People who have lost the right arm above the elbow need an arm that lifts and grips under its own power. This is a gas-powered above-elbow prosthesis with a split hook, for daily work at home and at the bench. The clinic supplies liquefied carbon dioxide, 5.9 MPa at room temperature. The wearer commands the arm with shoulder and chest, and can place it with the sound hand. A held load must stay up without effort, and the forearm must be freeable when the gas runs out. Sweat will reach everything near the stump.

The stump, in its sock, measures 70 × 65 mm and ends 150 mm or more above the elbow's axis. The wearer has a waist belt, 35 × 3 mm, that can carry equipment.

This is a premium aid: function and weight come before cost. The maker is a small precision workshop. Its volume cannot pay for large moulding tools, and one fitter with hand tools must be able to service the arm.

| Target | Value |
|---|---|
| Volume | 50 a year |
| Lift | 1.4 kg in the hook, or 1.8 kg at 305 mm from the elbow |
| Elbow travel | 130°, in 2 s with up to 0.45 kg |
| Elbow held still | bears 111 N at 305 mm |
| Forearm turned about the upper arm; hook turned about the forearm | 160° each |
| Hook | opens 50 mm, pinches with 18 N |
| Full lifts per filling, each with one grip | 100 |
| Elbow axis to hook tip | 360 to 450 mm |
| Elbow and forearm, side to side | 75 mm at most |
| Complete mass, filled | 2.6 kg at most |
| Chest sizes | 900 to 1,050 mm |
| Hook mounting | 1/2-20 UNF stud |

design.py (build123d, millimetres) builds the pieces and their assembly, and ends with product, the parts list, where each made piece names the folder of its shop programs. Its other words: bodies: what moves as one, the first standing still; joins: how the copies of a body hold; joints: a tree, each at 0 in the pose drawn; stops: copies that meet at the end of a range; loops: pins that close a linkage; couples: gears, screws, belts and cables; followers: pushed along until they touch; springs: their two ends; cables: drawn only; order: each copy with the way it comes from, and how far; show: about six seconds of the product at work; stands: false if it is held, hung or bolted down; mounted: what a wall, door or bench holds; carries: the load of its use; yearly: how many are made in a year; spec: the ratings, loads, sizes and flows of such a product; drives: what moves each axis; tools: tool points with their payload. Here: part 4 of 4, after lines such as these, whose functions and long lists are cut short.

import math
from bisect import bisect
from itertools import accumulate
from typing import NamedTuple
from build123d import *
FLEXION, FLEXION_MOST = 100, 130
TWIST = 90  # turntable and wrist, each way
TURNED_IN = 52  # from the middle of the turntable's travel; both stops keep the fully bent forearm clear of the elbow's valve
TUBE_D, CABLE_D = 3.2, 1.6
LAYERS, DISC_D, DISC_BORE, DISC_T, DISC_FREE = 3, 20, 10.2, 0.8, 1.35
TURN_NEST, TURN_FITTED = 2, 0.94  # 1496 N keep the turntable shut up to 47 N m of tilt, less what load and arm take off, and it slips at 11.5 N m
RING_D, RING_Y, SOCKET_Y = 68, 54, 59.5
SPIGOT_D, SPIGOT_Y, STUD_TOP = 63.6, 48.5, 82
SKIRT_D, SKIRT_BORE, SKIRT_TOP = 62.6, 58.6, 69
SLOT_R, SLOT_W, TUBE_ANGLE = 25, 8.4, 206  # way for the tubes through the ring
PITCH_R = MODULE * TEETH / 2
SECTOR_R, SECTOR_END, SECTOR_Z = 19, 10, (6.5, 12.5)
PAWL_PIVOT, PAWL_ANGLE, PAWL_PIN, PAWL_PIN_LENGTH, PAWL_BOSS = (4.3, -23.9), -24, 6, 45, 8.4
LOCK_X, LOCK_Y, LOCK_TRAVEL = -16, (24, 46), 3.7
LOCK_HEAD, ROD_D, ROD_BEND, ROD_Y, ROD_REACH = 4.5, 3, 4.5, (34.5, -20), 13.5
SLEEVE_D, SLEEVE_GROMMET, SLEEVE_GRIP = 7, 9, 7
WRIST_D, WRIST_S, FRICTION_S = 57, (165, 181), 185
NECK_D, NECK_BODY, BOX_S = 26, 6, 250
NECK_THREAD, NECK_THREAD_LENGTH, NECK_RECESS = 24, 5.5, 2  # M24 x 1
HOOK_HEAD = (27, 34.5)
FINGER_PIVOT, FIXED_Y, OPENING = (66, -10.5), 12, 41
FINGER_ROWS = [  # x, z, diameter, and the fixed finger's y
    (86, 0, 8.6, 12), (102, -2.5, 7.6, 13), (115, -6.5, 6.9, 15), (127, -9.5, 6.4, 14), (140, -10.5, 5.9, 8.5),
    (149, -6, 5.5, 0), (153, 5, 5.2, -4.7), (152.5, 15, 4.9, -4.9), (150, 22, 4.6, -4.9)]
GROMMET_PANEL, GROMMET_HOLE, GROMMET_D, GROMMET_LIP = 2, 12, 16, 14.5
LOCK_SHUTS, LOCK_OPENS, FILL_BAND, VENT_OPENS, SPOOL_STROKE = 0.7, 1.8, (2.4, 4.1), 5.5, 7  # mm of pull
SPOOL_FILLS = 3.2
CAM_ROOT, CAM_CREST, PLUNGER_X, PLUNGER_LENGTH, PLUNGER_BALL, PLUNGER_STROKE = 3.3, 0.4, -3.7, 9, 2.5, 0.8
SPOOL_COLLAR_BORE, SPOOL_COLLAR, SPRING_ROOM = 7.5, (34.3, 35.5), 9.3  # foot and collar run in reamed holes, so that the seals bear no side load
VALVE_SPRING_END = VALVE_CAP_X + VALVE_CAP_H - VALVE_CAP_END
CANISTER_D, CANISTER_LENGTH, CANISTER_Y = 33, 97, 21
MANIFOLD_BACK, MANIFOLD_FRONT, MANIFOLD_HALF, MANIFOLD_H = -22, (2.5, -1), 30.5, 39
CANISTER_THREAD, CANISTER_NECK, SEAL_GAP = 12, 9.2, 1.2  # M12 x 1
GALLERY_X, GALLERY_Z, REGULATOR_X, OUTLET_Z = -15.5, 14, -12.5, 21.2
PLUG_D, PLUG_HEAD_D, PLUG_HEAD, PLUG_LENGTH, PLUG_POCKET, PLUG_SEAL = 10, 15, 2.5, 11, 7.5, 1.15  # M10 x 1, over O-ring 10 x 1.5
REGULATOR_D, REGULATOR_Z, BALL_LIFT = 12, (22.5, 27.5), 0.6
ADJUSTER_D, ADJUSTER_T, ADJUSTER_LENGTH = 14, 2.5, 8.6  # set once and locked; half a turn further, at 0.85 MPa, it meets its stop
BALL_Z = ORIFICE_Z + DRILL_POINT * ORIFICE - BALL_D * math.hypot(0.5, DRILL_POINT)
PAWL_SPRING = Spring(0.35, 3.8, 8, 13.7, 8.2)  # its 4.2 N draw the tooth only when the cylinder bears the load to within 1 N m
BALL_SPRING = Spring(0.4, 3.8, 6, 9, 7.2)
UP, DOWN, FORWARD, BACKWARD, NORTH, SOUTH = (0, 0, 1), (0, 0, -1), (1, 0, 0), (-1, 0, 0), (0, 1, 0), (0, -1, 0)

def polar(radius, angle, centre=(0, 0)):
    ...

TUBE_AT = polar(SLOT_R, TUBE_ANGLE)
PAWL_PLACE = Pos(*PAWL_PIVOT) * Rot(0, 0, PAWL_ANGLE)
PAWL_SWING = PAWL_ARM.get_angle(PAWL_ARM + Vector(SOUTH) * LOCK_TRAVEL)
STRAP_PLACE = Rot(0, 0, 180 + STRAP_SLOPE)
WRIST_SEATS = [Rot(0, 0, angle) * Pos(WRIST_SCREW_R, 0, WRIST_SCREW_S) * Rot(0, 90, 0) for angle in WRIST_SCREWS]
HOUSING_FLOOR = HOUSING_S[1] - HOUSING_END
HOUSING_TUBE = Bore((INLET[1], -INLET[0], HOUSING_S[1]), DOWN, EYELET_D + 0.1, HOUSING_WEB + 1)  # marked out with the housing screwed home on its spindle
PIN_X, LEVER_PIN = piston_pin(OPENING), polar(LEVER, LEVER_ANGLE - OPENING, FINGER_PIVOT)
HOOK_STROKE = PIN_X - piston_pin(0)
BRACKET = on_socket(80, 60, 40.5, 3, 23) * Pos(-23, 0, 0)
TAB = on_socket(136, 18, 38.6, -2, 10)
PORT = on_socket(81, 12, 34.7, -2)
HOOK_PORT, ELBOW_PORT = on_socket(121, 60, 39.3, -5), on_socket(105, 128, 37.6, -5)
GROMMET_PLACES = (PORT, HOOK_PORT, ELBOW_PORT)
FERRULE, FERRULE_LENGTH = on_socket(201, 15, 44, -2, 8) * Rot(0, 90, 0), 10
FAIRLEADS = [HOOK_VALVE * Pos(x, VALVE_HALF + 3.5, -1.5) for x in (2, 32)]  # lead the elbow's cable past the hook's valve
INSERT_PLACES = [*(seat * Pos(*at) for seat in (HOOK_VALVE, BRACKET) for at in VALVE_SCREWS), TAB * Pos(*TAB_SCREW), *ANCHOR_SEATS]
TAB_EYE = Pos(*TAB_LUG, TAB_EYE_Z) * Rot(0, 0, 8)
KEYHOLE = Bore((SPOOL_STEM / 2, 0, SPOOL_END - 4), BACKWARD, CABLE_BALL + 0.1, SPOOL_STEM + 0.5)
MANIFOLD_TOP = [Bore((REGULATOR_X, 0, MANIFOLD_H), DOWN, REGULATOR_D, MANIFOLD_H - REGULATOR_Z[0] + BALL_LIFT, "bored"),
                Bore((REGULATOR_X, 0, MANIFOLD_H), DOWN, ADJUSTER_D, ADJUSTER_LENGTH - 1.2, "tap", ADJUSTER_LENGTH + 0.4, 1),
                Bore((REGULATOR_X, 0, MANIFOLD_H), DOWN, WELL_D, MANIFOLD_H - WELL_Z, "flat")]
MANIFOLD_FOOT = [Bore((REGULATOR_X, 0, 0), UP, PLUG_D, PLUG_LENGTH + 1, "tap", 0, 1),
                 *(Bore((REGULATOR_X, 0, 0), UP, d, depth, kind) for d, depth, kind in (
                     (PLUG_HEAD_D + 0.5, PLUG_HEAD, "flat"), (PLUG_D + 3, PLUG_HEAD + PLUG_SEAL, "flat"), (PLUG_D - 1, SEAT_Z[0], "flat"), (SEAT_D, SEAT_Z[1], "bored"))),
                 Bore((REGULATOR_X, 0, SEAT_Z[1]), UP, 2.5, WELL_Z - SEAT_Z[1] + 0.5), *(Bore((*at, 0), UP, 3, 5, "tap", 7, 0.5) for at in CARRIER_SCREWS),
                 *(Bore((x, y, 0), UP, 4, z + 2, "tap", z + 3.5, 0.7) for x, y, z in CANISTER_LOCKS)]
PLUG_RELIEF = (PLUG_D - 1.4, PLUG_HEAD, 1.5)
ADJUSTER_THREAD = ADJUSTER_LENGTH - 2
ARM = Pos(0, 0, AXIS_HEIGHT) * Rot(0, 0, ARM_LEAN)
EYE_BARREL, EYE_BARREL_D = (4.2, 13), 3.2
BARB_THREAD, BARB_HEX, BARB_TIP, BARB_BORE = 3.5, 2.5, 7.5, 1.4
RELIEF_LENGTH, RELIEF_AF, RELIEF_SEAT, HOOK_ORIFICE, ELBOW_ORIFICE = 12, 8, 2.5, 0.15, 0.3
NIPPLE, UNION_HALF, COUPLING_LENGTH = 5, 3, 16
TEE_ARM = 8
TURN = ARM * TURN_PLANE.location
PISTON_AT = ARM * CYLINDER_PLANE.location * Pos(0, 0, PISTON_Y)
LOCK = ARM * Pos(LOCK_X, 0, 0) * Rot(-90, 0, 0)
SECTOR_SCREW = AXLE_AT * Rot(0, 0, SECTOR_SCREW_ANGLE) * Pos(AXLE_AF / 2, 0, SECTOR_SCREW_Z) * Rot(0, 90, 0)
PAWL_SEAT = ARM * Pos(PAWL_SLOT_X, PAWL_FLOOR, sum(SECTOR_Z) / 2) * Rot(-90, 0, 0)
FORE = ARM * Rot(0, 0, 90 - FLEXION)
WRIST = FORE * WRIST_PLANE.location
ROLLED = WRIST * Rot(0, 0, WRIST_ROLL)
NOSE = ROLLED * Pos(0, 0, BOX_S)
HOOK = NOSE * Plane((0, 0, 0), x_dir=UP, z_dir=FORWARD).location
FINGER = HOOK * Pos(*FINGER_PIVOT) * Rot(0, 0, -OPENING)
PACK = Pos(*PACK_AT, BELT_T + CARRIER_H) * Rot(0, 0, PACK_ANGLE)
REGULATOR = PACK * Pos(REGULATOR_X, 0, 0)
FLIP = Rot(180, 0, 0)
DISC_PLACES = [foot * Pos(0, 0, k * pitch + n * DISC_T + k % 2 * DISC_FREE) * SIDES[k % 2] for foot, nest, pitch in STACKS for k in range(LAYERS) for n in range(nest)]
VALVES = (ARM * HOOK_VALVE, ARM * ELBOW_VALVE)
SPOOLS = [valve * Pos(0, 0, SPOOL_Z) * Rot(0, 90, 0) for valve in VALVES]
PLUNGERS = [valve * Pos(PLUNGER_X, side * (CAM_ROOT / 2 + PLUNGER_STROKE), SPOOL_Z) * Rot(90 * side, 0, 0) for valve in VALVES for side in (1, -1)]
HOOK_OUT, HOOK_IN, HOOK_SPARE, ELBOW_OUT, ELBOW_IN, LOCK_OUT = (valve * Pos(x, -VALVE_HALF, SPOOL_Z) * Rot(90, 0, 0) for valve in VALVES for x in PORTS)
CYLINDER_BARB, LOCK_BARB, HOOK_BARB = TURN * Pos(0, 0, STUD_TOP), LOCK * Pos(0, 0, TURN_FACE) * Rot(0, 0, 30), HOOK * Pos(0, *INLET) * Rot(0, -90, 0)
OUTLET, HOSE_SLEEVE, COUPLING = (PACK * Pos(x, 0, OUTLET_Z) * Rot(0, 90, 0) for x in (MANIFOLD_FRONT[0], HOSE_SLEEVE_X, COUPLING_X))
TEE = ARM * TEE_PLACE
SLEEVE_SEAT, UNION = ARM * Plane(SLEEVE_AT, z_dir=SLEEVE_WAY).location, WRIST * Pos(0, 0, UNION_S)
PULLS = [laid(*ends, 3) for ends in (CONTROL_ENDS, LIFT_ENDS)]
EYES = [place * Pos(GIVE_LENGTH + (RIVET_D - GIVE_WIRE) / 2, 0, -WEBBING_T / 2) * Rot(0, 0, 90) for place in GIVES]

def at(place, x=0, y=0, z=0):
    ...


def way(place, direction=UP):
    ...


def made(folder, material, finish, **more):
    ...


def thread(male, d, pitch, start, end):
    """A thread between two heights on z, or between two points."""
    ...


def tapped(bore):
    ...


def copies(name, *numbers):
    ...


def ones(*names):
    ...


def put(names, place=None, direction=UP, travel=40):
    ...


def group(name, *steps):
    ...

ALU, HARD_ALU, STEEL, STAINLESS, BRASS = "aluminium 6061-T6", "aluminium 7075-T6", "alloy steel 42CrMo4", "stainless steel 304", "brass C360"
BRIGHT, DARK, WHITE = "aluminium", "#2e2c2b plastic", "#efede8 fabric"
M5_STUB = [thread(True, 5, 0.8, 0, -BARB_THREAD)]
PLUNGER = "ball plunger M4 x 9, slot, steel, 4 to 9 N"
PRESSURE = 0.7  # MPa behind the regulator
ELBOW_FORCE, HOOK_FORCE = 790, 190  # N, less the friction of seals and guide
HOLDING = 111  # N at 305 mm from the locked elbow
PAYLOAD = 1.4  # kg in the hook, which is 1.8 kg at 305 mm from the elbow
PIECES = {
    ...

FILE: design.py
    "Manifold": made("manifold", ALU, "black anodised", threads=[tapped(MANIFOLD_TOP[1]), tapped(MANIFOLD_FOOT[0])]),
    "Regulator seat": made("regulator_seat", "acetal (POM)", "white plastic"),
    "Regulator plug": made("regulator_plug", BRASS, "brass", threads=[thread(True, PLUG_D, 1, PLUG_HEAD + PLUG_RELIEF[2], PLUG_LENGTH)]),
    "Ball spring": made("ball_spring", "spring steel", "steel"),
    "Regulator piston": made("regulator_piston", BRASS, "brass"),
    "Regulator spring": made("regulator_spring", "spring steel", "steel"),
    "Regulator screw": made("regulator_screw", ALU, "black anodised", threads=[thread(True, ADJUSTER_D, 1, -ADJUSTER_THREAD, 0)]),
    "Carrier": made("carrier", "leather", "#cfccc6 leather"),
    "Carrier welt": made("carrier_welt", "leather", "#cfccc6 leather"),
    "Belt": made("belt", "fabric", WHITE),
    "Back strap": made("back_strap", "fabric", WHITE),
    "Front strap": made("front_strap", "fabric", WHITE),
    "Chest strap": made("chest_strap", "fabric", WHITE),
    "Stay strap": made("stay_strap", "fabric", WHITE),
    "Hanger strap": made("hanger_strap", "fabric", WHITE),
    "Control strap": made("control_strap", "fabric", WHITE),
    "Lift strap": made("lift_strap", "fabric", WHITE),
    "Suspension strap": made("suspension_strap", "fabric", WHITE),
    "Cross strap": made("cross_strap", "fabric", WHITE),
    "Shoulder pad": made("shoulder_pad", "leather", "#3a3735 leather"),
    "Insert": {"bought": "INSERT M3x4"},
    "Button screw, thread lock": {"bought": "ISO7380 M3x6"},
    "Anchor screw, thread lock": {"bought": "ISO7380 M3x8", "finish": "stainless steel"},
    "Valve screw, thread lock": {"bought": "ISO4762 M3x20", "finish": "stainless steel"},
    "Guide screw, thread lock": {"bought": "ISO10642 M3x10"},
    "Cover screw, thread lock": {"bought": "ISO10642 M3x8", "finish": "blackened steel"},
    "Rack screw, thread lock": {"bought": "ISO10642 M3x16"},
    "Axle screw, thread lock": {"bought": "ISO10642 M4x10", "finish": "stainless steel"},
    "Strap screw, thread lock": {"bought": "ISO10642 M3x5", "finish": "blackened steel"},
    "Wrist screw, thread lock": {"bought": "ISO10642 M4x8", "finish": "blackened steel"},
    "Hook cover screw, thread lock": {"bought": "ISO4017 M4x8", "finish": "stainless steel"},
    "Sector screw, thread lock": {"bought": "ISO4026 M4x6"},
    "Passage plug, thread lock": {"bought": "ISO4026 M3x3", "finish": "stainless steel"},
    "Canister screw, thread lock": {"bought": "set screw with brass tip M4 x 10, socket 2", "material": "steel, 45H", "finish": "black steel", "grams": 0.66,
                                    "threads": [thread(True, 4, 0.7, 0.9, 10)]},
    "Ball plunger body, thread lock": {"bought": PLUNGER, "material": "mild steel", "finish": "blackened steel", "grams": 0.67, "threads": [thread(True, 4, 0.7, -PLUNGER_LENGTH, 0)]},
    "Ball plunger ball": {"bought": PLUNGER, "material": "hardened steel", "finish": "hardened steel", "grams": 0.064},
    "Washer": {"bought": "ISO7089 M12"},
    "Lock nut": {"bought": "ISO10511 M10x1"},
    "Stop pin": {"bought": "ISO2338 6x10"},
    "Link pin": {"bought": "hardened dowel pin 3 m6 x 8, steel, ISO 8734", "material": "hardened steel, 60 HRC", "finish": "ground steel", "grams": 0.44},
    "Cross pin": {"bought": "ISO2338 3x20"},
    "Release pin": {"bought": "ISO2338 4x40"},
    "Cover pin": {"bought": "ISO2338 2.5x6"},
    "Pawl pin": {"bought": "hardened dowel pin 6 m6 x 45, steel, ISO 8734", "material": "hardened steel, 60 HRC", "finish": "ground steel", "grams": 9.9},
    "Regulator ball": {"bought": "BALL 4"},
    **{name: {"bought": f"ORING {size}"} for name, size in (("Spool seal", "4x1.5"), ("Lock seal", "6x1.5"), ("Piston seal", "36x2"), ("Rack seal", "3x1"), ("Hook piston seal", "18x2"),
                                                            ("Hook rod seal", "7.5x1.5"), ("Canister seal", "8x1.5"), ("Regulator seal", "9x1.5"), ("Plug seal", "10x1.5"))},
    "Wear band": {"bought": "split piston guide ring for a 40 mm bore, 2.4 x 1.5, bronze-filled PTFE", "material": "PTFE", "finish": "#6b5a45 plastic", "grams": 1.3, "flexible": True},
    # The disc springs are drawn free, and their nut presses each flatter, by 0.41 at the turntable and 0.3 at the wrist
    "Disc spring": {"bought": "disc spring DIN 2093 B, 20 x 10.2 x 0.8, 748 N", "material": "spring steel 51CrV4", "finish": "phosphated, dark grey", "grams": 1.46, "flexible": True},
    "Pivot bush": {"bought": "flanged composite bush 12 x 14 x 7, flange 20", "material": "mild steel strip with sintered bronze and PTFE lining", "finish": "steel", "grams": 3.4},
    "Tube bush": {"bought": "rubber sleeve 4 x 6 x 6", "material": "rubber NBR", "finish": "black rubber", "grams": 0.1},
    "Sleeve bush": {"bought": "rubber sleeve 7 x 9 x 7", "material": "rubber NBR", "finish": "black rubber", "grams": 0.2},
    "Eyelet": {"bought": "flanged guide bush for tube 3.2, 4.5 x 5, nickel-plated brass", "material": "brass", "finish": "nickel", "grams": 0.7},
    "Supply grommet": {"bought": "rubber strain relief grommet for a 12 mm hole, grips tube 3.2, 2 mm panel", "material": "rubber", "finish": "black rubber", "grams": 1.2},
    "Grommet": {"bought": "rubber grommet for a 12 mm hole, 12 x 8, 2 mm panel", "material": "rubber", "finish": "black rubber", "grams": 0.95},
    "Cable ferrule": {"bought": "swaged stop sleeve for 1.6 mm cable, 4.6 x 10", "material": "aluminium", "finish": BRIGHT, "grams": 0.4},
    "Barb": {"bought": "miniature hose barb fitting M5 with gasket, tube 3.2 x 2, nickel-plated brass", "material": "brass", "finish": "nickel", "grams": 1.4, "threads": M5_STUB},
    **{f"{name} restrictor": {"bought": f"two-way restrictor barb fitting M5 with gasket, orifice {fill} in and {vent} out, tube 3.2 x 2", "material": "brass", "finish": "nickel",
                              "grams": 1.5, "threads": M5_STUB} for name, fill, vent in (("Hook", HOOK_ORIFICE, 0.3), ("Elbow", ELBOW_ORIFICE, 0.45))},
    "Hose ferrule": {"bought": "crimp ferrule for tube 3.2, 4.4 x 11", "material": "aluminium", "finish": BRIGHT, "grams": 0.2},
    "Tube union": {"bought": "miniature barbed union for tube 3.2 x 2, nylon", "material": "PA6", "finish": "white plastic", "grams": 0.2},
    "Coupling": {"bought": "miniature self-sealing quick coupling, socket and plug, 1 MPa, barbs for tube 3.2 x 2", "material": "brass", "finish": "nickel", "grams": 5},
    "Port plug": {"bought": "hexagon sealing plug M5, nickel-plated brass", "material": "brass", "finish": "nickel", "grams": 1.3, "threads": M5_STUB},
    "Burst disc": {"bought": "burst disc plug M5, 20 MPa, for carbon dioxide", "material": "brass", "finish": "nickel", "grams": 1.6, "threads": M5_STUB},
    "Sealing ring": {"bought": "flat sealing ring DIN 7603 5 x 7.5 x 1, copper, for M5", "material": "copper", "finish": "copper", "grams": 0.2},
    "Relief valve": {"bought": "in-line relief valve M5, 0.9 MPa, seat 2.5 mm, with barb for tube 3.2 x 2", "material": "brass", "finish": "nickel", "grams": 5.5, "threads": M5_STUB},
    "Fill valve": {"bought": "angle fill and check valve M5, 20 MPa, for carbon dioxide", "material": "brass", "finish": "nickel", "grams": 16,
                   "threads": [thread(True, 5, 0.8, 0, (0, BARB_THREAD, 0))]},
    "Tee": {"bought": "miniature barbed tee for tube 3.2 x 2, nylon", "material": "PA6", "finish": "white plastic", "grams": 0.3},
    "Filter": {"bought": "sintered bronze filter disc 7 x 1.5, 40 micron", "material": "sintered bronze", "finish": "bronze", "grams": 0.3},
    "Canister": {"bought": "refillable carbon dioxide canister 33 x 97, 38 g charge, neck M12x1", "material": STAINLESS, "finish": "chrome", "grams": 198,
                 "threads": [thread(True, CANISTER_THREAD, 1, 0, -8)]},
    "Buckle": {"bought": "cam buckle clip for 25 mm webbing, stainless steel", "material": STAINLESS, "finish": "stainless steel", "grams": 9},
    "Belt buckle": {"bought": "slide buckle for 20 mm webbing, blackened steel", "material": "mild steel", "finish": "blackened steel", "grams": 3},
    "Cable eye": {"bought": "swaged eye terminal for 1.6 mm cable, hole 4.2", "material": STAINLESS, "finish": "stainless steel", "grams": 1.2},
    "Cable ball": {"bought": "swaged ball end 3.2 for 1.6 mm cable", "material": STAINLESS, "finish": "stainless steel", "grams": 0.1},
    "Over-travel spring": {"bought": "extension spring 1.8 x 16 x 64, coned ends, 2.1 N/mm, 8 N initial tension", "material": "spring steel", "finish": "zinc steel", "grams": 17.5, "set": True},
    "Hanger eyelet": {"bought": "eyelet with washer 6 mm, rim 11, brass", "material": "brass", "finish": "brass", "grams": 0.45, "set": True},
    "Strap washer": {"bought": "large or penny washer ISO7093 M3, 9 x 0.8, zinc steel", "material": "mild steel", "finish": "zinc steel", "grams": 0.35},
    "Harness rivet": {"bought": "tubular rivet 4 x 0.5 x 5.5, DIN 7340, steel", "material": "mild steel", "finish": "nickel", "grams": 0.4, "set": True},
}

DISCS = [f"Disc spring-{n}" for n, _ in enumerate(DISC_PLACES, 1)]
TURN_DISCS, WRIST_DISCS = DISCS[:LAYERS * TURN_NEST], DISCS[LAYERS * TURN_NEST:]
BODIES = {
    "socket": ones("Socket"),
    "hook spool": ["Valve spool-1", "Cable ball-1"],
    "elbow spool": ["Valve spool-2", "Cable ball-2"],
    **{f"detent {n}": [f"Ball plunger ball-{n}"] for n, _ in enumerate(PLUNGERS, 1)},
    "elbow unit": [*ones("Elbow frame", "Tube bush", "Friction disc", "Washer", "Lock nut", "Flexion pad", "Rack guide", "Pawl sleeve", "Pawl pin", "Lock spring", "Gland",
                         "Outer elbow cover", "Sleeve bush", "Inner elbow cover"), "Button screw, thread lock-2", *TURN_DISCS, *copies("Barb", 4, 5),
                   *copies("Guide screw, thread lock", 1, 2, 3, 4), *copies("Cover screw, thread lock", 1, 2, 3, 4), *copies("Axle bush", 1, 2)],
    "elbow piston": [*ones("Elbow piston", "Piston seal", "Wear band", "Rack seal", "Rack", "Rack screw, thread lock"), *copies("Extension pad", 1, 2)],
    "lock piston": ones("Lock piston", "Lock seal", "Lock rod"),
    "pawl": ones("Pawl", "Pawl spring", "Release pin"),
    "forearm": [*ones("Forearm shell", "Axle", "Pinion", "Lock sector", "Sector screw, thread lock", "Wrist ring", "Tube union"), "Pivot bush-2", "Stop pin-2", *copies("Forearm strap", 1, 2), *copies("Pivot cap", 1, 2),
                *copies("Axle screw, thread lock", 1, 2), *copies("Strap screw, thread lock", 1, 2, 3, 4, 5, 6), *copies("Wrist screw, thread lock", 1, 2, 3, 4)],
    "wrist": [*ones("Wrist spindle", "Wrist friction ring", "Wrist housing", "Eyelet", "Hook lock ring", "Hook neck", "Hook box", "Passage plug, thread lock", "Hook spring",
                    "Finger pivot", "Fixed finger", "Cross pin", "Hook cover", "Cover pin", "Hook cover screw, thread lock"),
              "Washer-2", *WRIST_DISCS, "Lock nut-2", "Finger lining-2", "Barb-6"],
    "finger": ["Moving finger-1", "Finger lining-1", "Link pin-2"],
    "link": ones("Hook link"),
    "regulator": ones("Regulator piston", "Regulator seal"),
    "ball": ones("Regulator ball"),
    "hook piston": ones("Hook piston", "Hook piston seal", "Hook rod seal", "Link pin"),
}

JOINS = [
    *([f"Insert-{n}", "Socket-1", "press"] for n, _ in enumerate(INSERT_PLACES, 1)),  # knurled and melted in
    ["Turntable ring-1", "Socket-1", "glue"], ["Friction disc-1", "Elbow frame-1", "glue"], ["Tube bush-1", "Elbow frame-1", "glue"],
    ["Sleeve bush-1", "Outer elbow cover-1", "glue"], ["Eyelet-1", "Wrist housing-1", "glue"],
    # The bushes are sold oversize for an H7 seat, and drawn at their nominal size
    ["Pivot bush-1", "Turntable ring-1", "press"], ["Stop pin-1", "Turntable ring-1", "press"], ["Pivot bush-2", "Wrist ring-1", "press"], ["Stop pin-2", "Wrist ring-1", "press"],
    ["Release pin-1", "Pawl-1", "press"], ["Forearm strap-1", "Axle-1", "press"], ["Forearm strap-2", "Axle-1", "press"],
    ["Extension pad-1", "Elbow piston-1", "glue"], ["Extension pad-2", "Elbow piston-1", "glue"], ["Flexion pad-1", "Rack guide-1", "glue"],
    ["Link pin-1", "Hook piston-1", "press"], ["Link pin-2", "Moving finger-1", "press"],
    ["Cross pin-1", "Hook box-1", "press"], ["Cover pin-1", "Hook box-1", "press"], ["Fixed finger-1", "Hook box-1", "glue"],
    ["Finger lining-1", "Moving finger-1", "glue"], ["Finger lining-2", "Fixed finger-1", "glue"],
    # Thread locker that a spanner breaks again
    ["Lock rod-1", "Lock piston-1", "glue"], ["Wrist housing-1", "Wrist spindle-1", "glue"], ["Hook neck-1", "Hook box-1", "glue"], ["Regulator screw-1", "Manifold-1", "glue"],
    # Permanent thread locker: the canisters are filled in place, and no hand can turn them
    ["Canister-1", "Manifold-1", "glue"], ["Canister-2", "Manifold-1", "glue"],
    ["Filter-1", "Manifold-1", "press"], ["Filter-2", "Manifold-1", "press"], ["Regulator seat-1", "Manifold-1", "press"],
    *([f"Hanger eyelet-{n}", f"Hanger strap-{n}", "stake"] for n in (1, 2)),
    *([f"Over-travel spring-{n}", f"{eye}-{n}", "linked"] for n in (1, 2) for eye in ("Hanger eyelet", "Cable eye")),
    ["Belt-1", "Carrier-1", "sew"], ["Carrier welt-1", "Carrier-1", "sew"], ["Front strap-1", "Suspension strap-1", "sew"],
    *([f"{name} strap-1", "Chest strap-1", "sew"] for name in ("Back", "Front", "Stay", "Control", "Lift")),
    ["Shoulder pad-1", "Back strap-1", "sew"], ["Cross strap-1", "Shoulder pad-1", "sew"],
    *([f"Buckle-{n}", strap, "clamp"] for n, strap in ((1, "Control strap-1"), (1, "Hanger strap-1"), (2, "Lift strap-1"), (2, "Hanger strap-2"), (3, "Chest strap-1"))),
]

RACK_RATIO = PITCH_R * math.pi / 180
RELEASED = {"lock": LOCK_TRAVEL, "turntable": 35}
JOINTS = [
    {"name": "turntable", "type": "hinge", "on": "socket", "moves": "elbow unit", "at": at(TURN, z=RING_Y), "axis": way(TURN), "range": [-TWIST - TURNED_IN, TWIST - TURNED_IN],
     "holds_by": ["Friction disc-1", "Turntable ring-1"]},
    {"name": "elbow", "type": "hinge", "on": "elbow unit", "moves": "forearm", "at": at(ARM), "axis": way(ARM, DOWN), "range": [-FLEXION, FLEXION_MOST - FLEXION], "after": RELEASED},
    {"name": "elbow stroke", "type": "slide", "on": "elbow unit", "moves": "elbow piston", "at": at(PISTON_AT), "axis": way(TURN, DOWN),
     "range": [-FLEXION * RACK_RATIO, (FLEXION_MOST - FLEXION) * RACK_RATIO], "after": RELEASED},
    {"name": "lock", "type": "slide", "on": "elbow unit", "moves": "lock piston", "at": at(LOCK, z=LOCK_Y[1]), "axis": way(LOCK, DOWN), "range": [0, LOCK_TRAVEL]},
    {"name": "pawl", "type": "hinge", "on": "elbow unit", "moves": "pawl", "at": at(ARM * PAWL_PLACE, z=SECTOR_Z[1]), "axis": way(ARM), "range": [0, PAWL_SWING]},
    {"name": "wrist", "type": "hinge", "on": "forearm", "moves": "wrist", "at": at(WRIST, z=WRIST_S[1]), "axis": way(WRIST), "range": [-TWIST, TWIST],
     "holds_by": ["Wrist friction ring-1", "Wrist ring-1"]},
    {"name": "hook", "type": "hinge", "on": "wrist", "moves": "finger", "at": at(FINGER), "axis": way(HOOK), "range": [0, OPENING]},
    {"name": "link", "type": "hinge", "on": "finger", "moves": "link", "at": at(HOOK, *LEVER_PIN), "axis": way(HOOK)},
    {"name": "hook stroke", "type": "slide", "on": "wrist", "moves": "hook piston", "at": at(HOOK, HOOK_HEAD[1]), "axis": way(HOOK, BACKWARD), "range": [0, HOOK_STROKE]},
    *({"name": f"{name} valve", "type": "slide", "on": "socket", "moves": f"{name} spool", "at": at(place), "axis": way(place), "range": [0, SPOOL_STROKE]}
      for name, place in zip(("hook", "elbow"), SPOOLS)),
    *({"name": f"detent {n}", "type": "slide", "on": "socket", "moves": f"detent {n}", "at": at(place), "axis": way(place, DOWN), "range": [0, PLUNGER_STROKE]}
      for n, place in enumerate(PLUNGERS, 1)),
    *({"name": name, "type": "slide", "on": "socket", "moves": name, "at": at(REGULATOR, z=z), "axis": way(PACK, DOWN), "range": [0, BALL_LIFT]}
      for name, z in (("regulator", REGULATOR_Z[1]), ("ball", BALL_Z))),
]
STOPS = [
    *({"joint": "turntable", "at": end - TURNED_IN, "between": ["Elbow frame-1", "Stop pin-1"]} for end in (-TWIST, TWIST)),
    *({"joint": "wrist", "at": end, "between": ["Wrist spindle-1", "Stop pin-2"]} for end in (-TWIST, TWIST)),
    {"joint": "elbow", "at": -FLEXION, "between": ["Extension pad-1", "Elbow frame-1"]},
    {"joint": "elbow", "at": FLEXION_MOST - FLEXION, "between": ["Elbow piston-1", "Flexion pad-1"]},
    {"joint": "lock", "at": 0, "between": ["Lock piston-1", "Elbow frame-1"]}, {"joint": "lock", "at": LOCK_TRAVEL, "between": ["Lock piston-1", "Gland-1"]},
    {"joint": "hook", "at": 0, "between": ["Hook piston-1", "Hook box-1"]}, {"joint": "hook", "at": OPENING, "between": ["Finger lining-1", "Finger lining-2"]},
    *({"joint": f"{name} valve", "at": end, "between": [f"Valve spool-{n}", f"{stop}-{n}"]}
      for n, name in ((1, "hook"), (2, "elbow")) for end, stop in ((0, "Valve body"), (SPOOL_STROKE, "Valve cap"))),
    {"joint": "ball", "at": 0, "between": ["Regulator ball-1", "Regulator seat-1"]}, {"joint": "regulator", "at": BALL_LIFT, "between": ["Regulator piston-1", "Manifold-1"]},
]
SPRINGS = [
    {"copy": "Lock spring-1", "from": ["elbow unit", at(LOCK, z=LOCK_Y[0])], "to": ["lock piston", at(LOCK, z=LOCK_Y[1] - LOCK_HEAD)]},
    {"copy": "Pawl spring-1", "from": ["pawl", at(PAWL_SEAT)], "to": ["lock piston", at(PAWL_SEAT, z=PAWL_SPRING.fitted)]},
    {"copy": "Hook spring-1", "from": ["wrist", at(HOOK, -NECK_RECESS)], "to": ["hook piston", at(HOOK, HOOK_HEAD[0])]},
    *({"copy": f"Valve spring-{n}", "from": ["socket", at(place, z=VALVE_SPRING_END)], "to": [f"{name} spool", at(place, z=SPOOL_COLLAR[1])]}
      for n, name, place in zip((1, 2), ("hook", "elbow"), SPOOLS)),
    {"copy": "Regulator spring-1", "from": ["socket", at(REGULATOR, z=MANIFOLD_H - ADJUSTER_T)], "to": ["regulator", at(REGULATOR, z=REGULATOR_Z[1])]},
    {"copy": "Ball spring-1", "from": ["socket", at(REGULATOR, z=PLUG_POCKET)], "to": ["ball", at(REGULATOR, z=PLUG_POCKET + BALL_SPRING.fitted)]},
]


def cable(d, finish, *stations):
    """Stations are (body, place, point) or, where it must run a set way, (body, place, point, direction)."""
    points = [Vector(at(place, *point)) for _, place, point, *_ in stations]
    legs = [(b - a).normalized() for a, b in zip(points, points[1:])]
    ways = [way(s[1], Vector(s[3]).normalized()) if len(s) > 3 else way(Location(), (legs[max(k - 1, 0)] + legs[min(k, len(legs) - 1)]).normalized()) for k, s in enumerate(stations)]
    return {"d": d, "finish": finish, "through": [[s[0], list(p), w] for s, p, w in zip(stations, points, ways)]}


def tube(*stations):
    return cable(TUBE_D, "#e6e3dc plastic", *stations)


def along(body, place, *points):
    return [(body, place, point) for point in points]


def leaves(place, tip=BARB_TIP, body="socket"):
    return body, place, (0, 0, tip), UP


def enters(place, tip=BARB_TIP, body="socket"):
    return body, place, (0, 0, tip), DOWN


def through(port, x, y, direction=DOWN):
    """Stations on both sides of a grommet."""
    return [("socket", ARM * port, (x, y, -GROMMET_PANEL / 2 + side * direction[2] * 2.5), direction) for side in (-1, 1)]


def from_valve(spool, body):
    return [leaves(spool, KEYHOLE.at[2] - 0.5, body), leaves(spool, VALVE_SPRING_END + 1)]


def into_eye(place):
    return [("socket", place, (0, -y, EYE_BARREL_D / 2 + 0.1), NORTH) for y in (EYE_BARREL[1] + 1, EYE_BARREL[0] + 2)]


FLOOR = Location()
COIL = [(-171, 146, 22), (-177, 163, 15), (-202, 173, 10), (-236, 180, 8), (-282, 180, 8), (-325, 161, 7), (-338, 120, 6), (-331, 95, 6), (-311, 78, 6), (-266, 64, 8), (-234, 55, 8),
        (-200, 65, 7), (-175, 87, 5), (-165, 121, 3), (-184, 158, 2), (-223, 184, 3), (-265, 189, 5.5), (-312, 179, 3), (-339, 155, 2), (-346, 120, 2), (-334, 82, 2), (-294, 59, 4),
        (-243, 46, 4), (-192, 37, 6), (-138, 44, 14), (-93, 62, 33), (-50, 80, 64)]
SUPPLY_TEE = [TEE * turn for turn in (Rot(0, -90, 0), Rot(0, 90, 0), Rot(-90, 0, 0))]
UNION_TIP = UNION_HALF + NIPPLE
# The sleeve is fast in the cover and slides in the forearm: 60 mm out as the elbow straightens, 20 mm in as it bends. A loop of the tube rolls to follow it
SLEEVE = [*(("elbow unit", SLEEVE_SEAT, (0, 0, side * SLEEVE_GRIP / 2), UP) for side in (-1, 1)),
          ("forearm", FORE, (-54, 7, 15), (-0.8, -0.58, -0.1)), ("forearm", FORE, (-88, -2, 15), BACKWARD), ("forearm", FORE, (-124, -2, 15), BACKWARD)]
LOOP = [("forearm", FORE, point, direction) for point, direction in (((-136, -14.5, 15), SOUTH), ((-123, -27, 15), FORWARD), ((-108, -29, 16), FORWARD), ((-93.5, -20, 8), (0, 1, -1)))]

CABLES = [
    cable(TUBE_D, "black rubber", leaves(OUTLET, RELIEF_LENGTH + BARB_TIP - BARB_HEX), enters(COUPLING * FLIP, NIPPLE)),
    tube(leaves(COUPLING, COUPLING_LENGTH + NIPPLE), *along("socket", FLOOR, *COIL),
         ("socket", ARM * PORT, (2, 14, 15.5), (-0.1, -1, 0)), *through(PORT, 0, 0), enters(SUPPLY_TEE[0], TEE_ARM)),
    tube(leaves(SUPPLY_TEE[1], TEE_ARM), ("socket", ARM, (16, 117, 17), (0.7, 0.7, -0.2)), *through(HOOK_PORT, -1.6, -0.9, UP),
         ("socket", ARM, (60, 132, 26), (0.2, 1, 0)), *along("socket", ARM, (53, 170, 20), (60, 200, 17)), ("socket", ARM, (67, 226, 20), NORTH), enters(HOOK_IN)),
    tube(leaves(SUPPLY_TEE[2], TEE_ARM), *through(ELBOW_PORT, -1, 1.9, UP), ("socket", ARM, (62, 95, -22), (0.7, -0.4, 0.55)), enters(ELBOW_IN)),
    # The three tubes that turn with the elbow come down side by side on the turntable's axis
    tube(leaves(ELBOW_OUT), ("socket", ARM, (61, 89, -27), (-0.6, 0.65, -0.45)), *through(ELBOW_PORT, -1.2, -1.9), ("socket", ARM, (18, 105, -10), (-0.7, -0.1, 0.7)),
         enters(CYLINDER_BARB, body="elbow unit")),
    tube(leaves(LOCK_OUT), ("socket", ARM, (62, 102, -22), (-0.75, 0.25, -0.6)), *through(ELBOW_PORT, 2.2, 0), ("socket", ARM, (14, 111, -6), (-0.85, -0.15, 0.5)),
         ("elbow unit", TURN, (-6, 0, 96), DOWN), enters(LOCK_BARB, body="elbow unit")),
    tube(leaves(HOOK_OUT), ("socket", ARM, (63, 220, 24), SOUTH), *along("socket", ARM, (47, 198, 28), (36, 178, 33), (39, 157, 34)), ("socket", ARM, (54, 137, 35), (0.25, -0.9, -0.3)),
         *through(HOOK_PORT, 1.6, 0.9), ("socket", ARM, (19, 126, 9), (-0.9, 0, -0.35)), ("elbow unit", TURN, (*polar(8, TUBE_ANGLE), 105), DOWN),
         ("elbow unit", TURN, (*TUBE_AT, SKIRT_TOP - 5), DOWN), ("elbow unit", TURN, (*TUBE_AT, SPIGOT_Y - 2), DOWN),
         *SLEEVE, *LOOP, ("forearm", UNION, (0, 0, -32), UP), enters(UNION * FLIP, UNION_TIP, "forearm")),
    # A bight in the housing lets the tube be drawn out to the barb when a hook is changed
    tube(leaves(UNION, UNION_TIP, "forearm"), ("wrist", WRIST, (0, 0, FRICTION_S + 1), UP), ("wrist", ROLLED, (-6, 0, 198), (-0.8, -0.25, 0.55)),
         ("wrist", ROLLED, (-13, -8, 206), (0, -0.8, 0.6)), ("wrist", ROLLED, (-5, -18, 214), (0.9, -0.2, 0.4)),
         ("wrist", ROLLED, (*HOUSING_TUBE.at[:2], HOUSING_FLOOR + 3), UP), enters(HOOK_BARB, body="wrist")),
    cable(SLEEVE_D, "black rubber", *SLEEVE),
    cable(CABLE_D, "steel", *from_valve(SPOOLS[0], "hook spool"), *into_eye(EYES[0])),
    cable(CABLE_D, "steel", *from_valve(SPOOLS[1], "elbow spool"), ("socket", ARM * TAB * TAB_EYE, (0, 0, 0), FORWARD), *(leaves(ARM * FERRULE, z) for z in (-1, FERRULE_LENGTH + 1)),
          *(("socket", ARM * place, (0, 0, 0), FORWARD) for place in FAIRLEADS), *along("socket", FLOOR, (-56, 325, 55)), *into_eye(EYES[1])),
]

GAS = {"of": "carbon dioxide", "bar": 10 * PRESSURE, "bore": 0.5}
FLOWS = [  # from port to port of the regulator and of each valve, ahead of its restrictor
    {**GAS, "in": at(PACK, GALLERY_X, -CANISTER_Y, GALLERY_Z), "out": at(OUTLET, z=-6), "open": {"regulator": BALL_LIFT, "ball": BALL_LIFT}, "shut": {"regulator": 0, "ball": 0}},
    *({**GAS, "in": at(inlet, z=BARB_TIP - 1), "out": at(outlet, z=-2), "open": {valve: SPOOL_FILLS}, "shut": {valve: 0}}
      for valve, inlet, outlet in (("hook valve", HOOK_IN, HOOK_OUT), ("elbow valve", ELBOW_IN, ELBOW_OUT), ("elbow valve", ELBOW_IN, LOCK_OUT))),
]

SHOW = [  # elbow valve, lock, elbow, turntable, wrist, hook valve, hook; seconds
    (SPOOL_STROKE, LOCK_TRAVEL, 0, 0, 0, 0, 0, 0.3),
    (SPOOL_STROKE, LOCK_TRAVEL, -60, 0, 0, 0, 0, 1),
    (SPOOL_STROKE, LOCK_TRAVEL, -60, 35, -60, 0, 0, 1),
    (SPOOL_STROKE, LOCK_TRAVEL, -60, 35, -60, SPOOL_FILLS, OPENING, 0.8),
    (SPOOL_FILLS, LOCK_TRAVEL, 24, 35, -60, 0, OPENING, 1.3),
    (SPOOL_STROKE, LOCK_TRAVEL, 0, 0, 0, 0, OPENING, 1),
    (SPOOL_STROKE, LOCK_TRAVEL, 0, 0, 0, SPOOL_STROKE, 0, 0.6),
    (0, 0, 0, 0, 0, 0, 0, 0.3)]

ORDER = [
    put("Socket"),
    *(put(f"Insert-{n}", ARM * place, travel=10) for n, place in enumerate(INSERT_PLACES, 1)),
    put("Tee", TURN, DOWN, 80),
    *(put(name, ARM * place, travel=12) for name, place in zip(("Supply grommet", "Grommet-1", "Grommet-2"), GROMMET_PLACES)), put("Cable ferrule", ARM, travel=12),
    put("Cable tab", ARM * TAB, travel=12), put("Button screw, thread lock-1", ARM * TAB, travel=12), put("Valve bracket", ARM * BRACKET, travel=12),
    *(step for n, valve, place in zip((1, 2), VALVES, SPOOLS) for step in (
        group(f"valve {n}", put(f"Valve body-{n}"),
              *(put(name, place, travel=60) for k in (2, 1, 0) for name in (f"Spool seal-{4 * n - k - 1}", f"Valve spacer-{3 * n - k}")),
              put(f"Spool seal-{4 * n}", place, travel=60), put(f"Valve sleeve-{n}", place, travel=60),
              group(f"spool {n}", put(f"Valve spool-{n}"), put(f"Cable ball-{n}", place, FORWARD, 10)), put(f"@spool {n}", place, travel=60),
              put(f"Valve spring-{n}", place, travel=60), put(f"Valve cap-{n}", place, travel=25),
              *(put([f"Ball plunger body, thread lock-{k}", f"Ball plunger ball-{k}"], PLUNGERS[k - 1], DOWN, 15) for k in (2 * n - 1, 2 * n)),
              put(["Hook restrictor-1", "Barb-1", "Port plug-1"] if n == 1 else ["Elbow restrictor-1", "Barb-2", "Barb-3"], valve, SOUTH, 10)),
        put(f"@valve {n}", valve), put(copies("Valve screw, thread lock", 2 * n - 1, 2 * n), valve))),
    group("arm",
          put("Elbow frame"), put("Tube bush", TURN, travel=30),
          group("piston", put("Elbow piston"), put("Wear band", TURN, DOWN, 10), put("Piston seal", TURN, travel=15), put(copies("Extension pad", 1, 2), TURN, travel=10),
                put("Rack seal", TURN, DOWN, 10), put("Rack", TURN, DOWN, 10), put("Rack screw, thread lock", TURN, travel=25)),
          put("@piston", TURN, DOWN, 70),
          group("lock", put("Lock piston"), put("Lock seal", LOCK, travel=10), put("Lock spring", LOCK, DOWN, 20), put("Gland-1", LOCK, DOWN, 15),
                put("Lock rod", LOCK, DOWN, 25), group("pawl", put("Pawl"), put("Pawl spring", PAWL_SEAT, travel=20)), put("@pawl", ARM, travel=15)),
          put("@lock", LOCK, DOWN, 80), put("Button screw, thread lock-2", LOCK, DOWN, 60),
          {"put": ["Pinion-1"], "path": [way(ARM, (-2.3, 0, 0)), way(ARM, (0, -50, 0))]},
          put("Pawl sleeve", TURN, DOWN, 20), put("Pawl pin", ARM, travel=55),
          {"put": ["Lock sector-1"], "path": [way(ARM, polar(5.2, 90 + PAWL_ANGLE)), way(ARM, (-50, 0, 0))]},
          put("Axle", ARM, travel=65), put("Axle bush-1", ARM, travel=15), put("Axle bush-2", ARM, DOWN, 15),
          put("Sector screw, thread lock", SECTOR_SCREW, travel=15), put("Release pin", ARM, DOWN, 45),
          group("guide", put("Rack guide"), put("Flexion pad", TURN, travel=10)),
          put("@guide", ARM, FORWARD, 30), put(copies("Guide screw, thread lock", 1, 2), ARM, travel=15), put(copies("Guide screw, thread lock", 3, 4), ARM, DOWN, 15),
          put("Outer elbow cover", ARM), put("Sleeve bush", SLEEVE_SEAT, travel=12), put("Inner elbow cover", ARM, DOWN),
          put(copies("Cover screw, thread lock", 1, 2), ARM, travel=15), put(copies("Cover screw, thread lock", 3, 4), ARM, DOWN, 15),
          *(put(f"{name}-{n}", ARM, side, 15) for n, side in ((1, UP), (2, DOWN)) for name in ("Forearm strap", "Pivot cap", "Axle screw, thread lock")),
          put("Forearm shell", FORE * STRAP_PLACE, FORWARD, 100),
          put(copies("Strap screw, thread lock", 1, 2, 3), ARM, travel=12), put(copies("Strap screw, thread lock", 4, 5, 6), ARM, DOWN, 12),
          put("Friction disc", TURN), put(copies("Barb", 4, 5), TURN),
          group("ring", put("Turntable ring"), put("Pivot bush-1", TURN, travel=20), put("Stop pin-1", TURN, travel=20)),
          put("@ring", TURN), *(put(name, TURN) for name in ("Washer-1", *TURN_DISCS, "Lock nut-1")),
          group("hand", put("Wrist housing"), put("Eyelet", WRIST, travel=10),
                group("hook", put("Hook box"), put("Passage plug, thread lock", HOOK, NORTH, 10),
                      group("finger", put("Moving finger"), put("Link pin-2", HOOK, travel=12), put("Finger lining-1", FINGER, NORTH, 5), put("Hook link", HOOK, travel=10)),
                      put("@finger", HOOK),
                      group("hook piston", put("Hook piston"), put("Hook piston seal", NOSE, DOWN, 15), put("Hook rod seal", NOSE, travel=20)),
                      put("@hook piston", NOSE, DOWN, 70), put("Hook spring", NOSE, DOWN), put("Hook neck", NOSE, DOWN), put("Barb-6", NOSE, DOWN, 30),
                      put("Link pin-1", HOOK), put("Finger pivot", HOOK), put("Fixed finger", HOOK, FORWARD, 20), put("Finger lining-2", HOOK, SOUTH, 5),
                      put(ones("Cross pin", "Cover pin"), HOOK), put("Hook cover", HOOK, travel=10), put("Hook cover screw, thread lock", HOOK, travel=12),
                      put("Hook lock ring", NOSE, DOWN, 20)),
                put("@hook", NOSE, travel=25)),
          group("wrist", put("Wrist ring"), put("Pivot bush-2", WRIST, DOWN), put("Stop pin-2", WRIST, travel=15), put("Wrist friction ring", WRIST, travel=10),
                put("Wrist spindle", WRIST), *(put(name, WRIST, DOWN) for name in ("Washer-2", *WRIST_DISCS, "Lock nut-2")), put("@hand", WRIST, travel=15)),
          put("Tube union", WRIST), put("@wrist", WRIST), *(put(f"Wrist screw, thread lock-{n}", WRIST * seat, travel=12) for n, seat in enumerate(WRIST_SEATS, 1))),
    put("@arm", TURN, DOWN),
    group("harness", put("Back strap"), *(put(name, ARM, travel=10) for name in ("Shoulder pad", "Cross strap", "Front strap", "Harness rivet", "Suspension strap", "Chest strap")),
          put("Buckle-3", FLOOR, FORWARD, 100), put("Stay strap", FLOOR, SOUTH, 30),
          *(step for n, name, place in zip((1, 2), ("Control strap", "Lift strap"), PULLS) for step in (
              put(name, FLOOR, SOUTH, 40), put(f"Buckle-{n}", place, BACKWARD, 50), put(f"Hanger strap-{n}", place, BACKWARD, 50),
              put(f"Hanger eyelet-{n}", ARM, travel=10), *(put(f"{name}-{n}", ARM, travel=25) for name in ("Cable eye", "Over-travel spring"))))),
    put("@harness", ARM, DOWN, 20), put(copies("Strap washer", 1, 2, 3), ARM, DOWN, 10), put(copies("Anchor screw, thread lock", 1, 2, 3), ARM, DOWN, 20),
    group("pack", put("Manifold"), put("Regulator seat", PACK, DOWN), put("Regulator ball", PACK, DOWN), put("Ball spring", PACK, DOWN),
          group("plug", put("Regulator plug"), put("Plug seal", PACK, travel=12)), put("@plug", PACK, DOWN, 15),
          group("regulator", put("Regulator piston"), put("Regulator seal", PACK, travel=12)),
          put("@regulator", PACK), put("Regulator spring", PACK), put("Regulator screw", PACK, travel=12),
          put("Sealing ring-1", PACK, SOUTH, 12), put("Fill valve", PACK, SOUTH, 12), put("Sealing ring-2", PACK, NORTH, 12), put("Burst disc", PACK, NORTH, 12),
          put("Relief valve", PACK, FORWARD, 12),
          put(copies("Filter", 1, 2), PACK, FORWARD, 20), put(copies("Canister seal", 1, 2), PACK, FORWARD, 20), put(copies("Canister", 1, 2), PACK, FORWARD, 20),
          put(copies("Canister screw, thread lock", 1, 2), PACK, DOWN, 15),
          group("carrier", put("Carrier"), put("Carrier welt", PACK, NORTH, 70), put("Belt", PACK, DOWN, 10),
                put("Belt buckle", PACK, travel=10), put(copies("Harness rivet", 2, 3), PACK, travel=10)),
          put("@carrier", PACK, DOWN, 15), put(copies("Button screw, thread lock", 3, 4), PACK, DOWN, 20)),
    put("@pack", PACK, travel=80), put("Hose ferrule", PACK), put("Coupling", PACK),
]

product = {
    "name": "Gas-powered above-elbow arm prosthesis with split hook",
    "yearly": 50,
    "pieces": PIECES, "bodies": BODIES, "joins": JOINS, "joints": JOINTS, "stops": STOPS, "springs": SPRINGS, "order": ORDER,
    "loops": [{"between": ["link", "hook piston"], "at": at(HOOK, PIN_X), "axis": way(HOOK)}],
    "couples": [{"follows": "elbow", "drive": "elbow stroke", "ratio": 1 / RACK_RATIO, "between": ["Pinion-1", "Rack-1"]}],
    "followers": [{"joint": "ball", "between": ["Regulator ball-1", "Regulator piston-1"], "toward": -1}, {"joint": "pawl", "between": ["Pawl-1", "Lock rod-1"], "toward": 1},
                  *({"joint": f"detent {n}", "between": [f"Ball plunger ball-{n}", f"Valve spool-{(n + 1) // 2}"], "toward": -1} for n, _ in enumerate(PLUNGERS, 1))],
    # Supply: two canisters of carbon dioxide at 5.9 MPa feed the regulator, which gives 0.7 MPa to both valves through the coupling and a tee; nothing is electric.
    # Parting the coupling shuts the pack off. The elbow valve feeds the lock piston and then the elbow piston; the hook valve feeds the hook piston.
    # Each spool is pulled by a cable from its own strap, and springs back to hold: the gas is then shut in and bears the load, and the pawl is let down on the sector.
    # A loaded tooth stays in its notch until filling or venting has matched the cylinder to the load, so the forearm neither drops nor jumps when it is freed.
    # A restrictor at each valve sets the speed both ways
    "cables": CABLES,
    # After friction the elbow piston's 880 N give 8.1 N m, of which forearm and payload take 6.9; the hook piston's 211 N give 22 N of pinch against its spring.
    # The elbow's brake is the pawl, which holds only at its notches. Its speed holds up to 0.45 kg in the hook; the full payload rises at 30 degrees a second
    "drives": [{"joint": "elbow stroke", "by": ["Elbow frame-1", "Elbow piston-1"], "rated": ELBOW_FORCE, "peak": 835, "speed": 65 * RACK_RATIO, "brake": True},
               {"joint": "hook stroke", "by": ["Hook box-1", "Hook piston-1"], "rated": HOOK_FORCE, "peak": 200, "speed": 11},
               {"joint": "lock", "by": ["Elbow frame-1", "Lock piston-1"], "rated": 40, "peak": 43, "speed": 50}],
    "tools": [{"on": "Fixed finger-1", "at": at(HOOK, FINGER_ROWS[5][0], FINGER_ROWS[5][3], FINGER_ROWS[5][1]), "payload_kg": PAYLOAD}],
    "show": [{"move": {"elbow valve": elbow_valve, "lock": lock, "elbow stroke": elbow * RACK_RATIO, "turntable": turntable, "wrist": wrist, "hook valve": hook_valve, "hook": hook},
              "seconds": seconds} for elbow_valve, lock, elbow, turntable, wrist, hook_valve, hook, seconds in SHOW],
    "spec": {"grams": 2040, "flows": FLOWS, "mates": [["Hook neck-1", "1/2-20"]],
             "work": [{"drive": "elbow stroke", "by": "fluid", "out": "elbow", "travel": FLEXION_MOST, "newtons": 5400, "rated": ELBOW_FORCE},
                      {"drive": "hook stroke", "by": "fluid", "out": "hook", "travel": OPENING, "newtons": 1700, "rated": HOOK_FORCE}],
             "loads": [{"joint": "elbow", "newton_metres": 5.4}, {"on": "Hook box-1", "newtons": HOLDING, "way": way(FORE, SOUTH), "at": at(HOOK, 305 - BOX_S)},
                       {"in": "Manifold-1", "bar": 59}, {"in": "Elbow frame-1", "bar": 9}, {"in": "Hook box-1", "bar": 9}]},
    "carries": [{"on": ["Fixed finger-1"], "newtons": 10 * PAYLOAD}],
    "stands": False, "mounted": ["Socket-1", "Belt-1"],
}
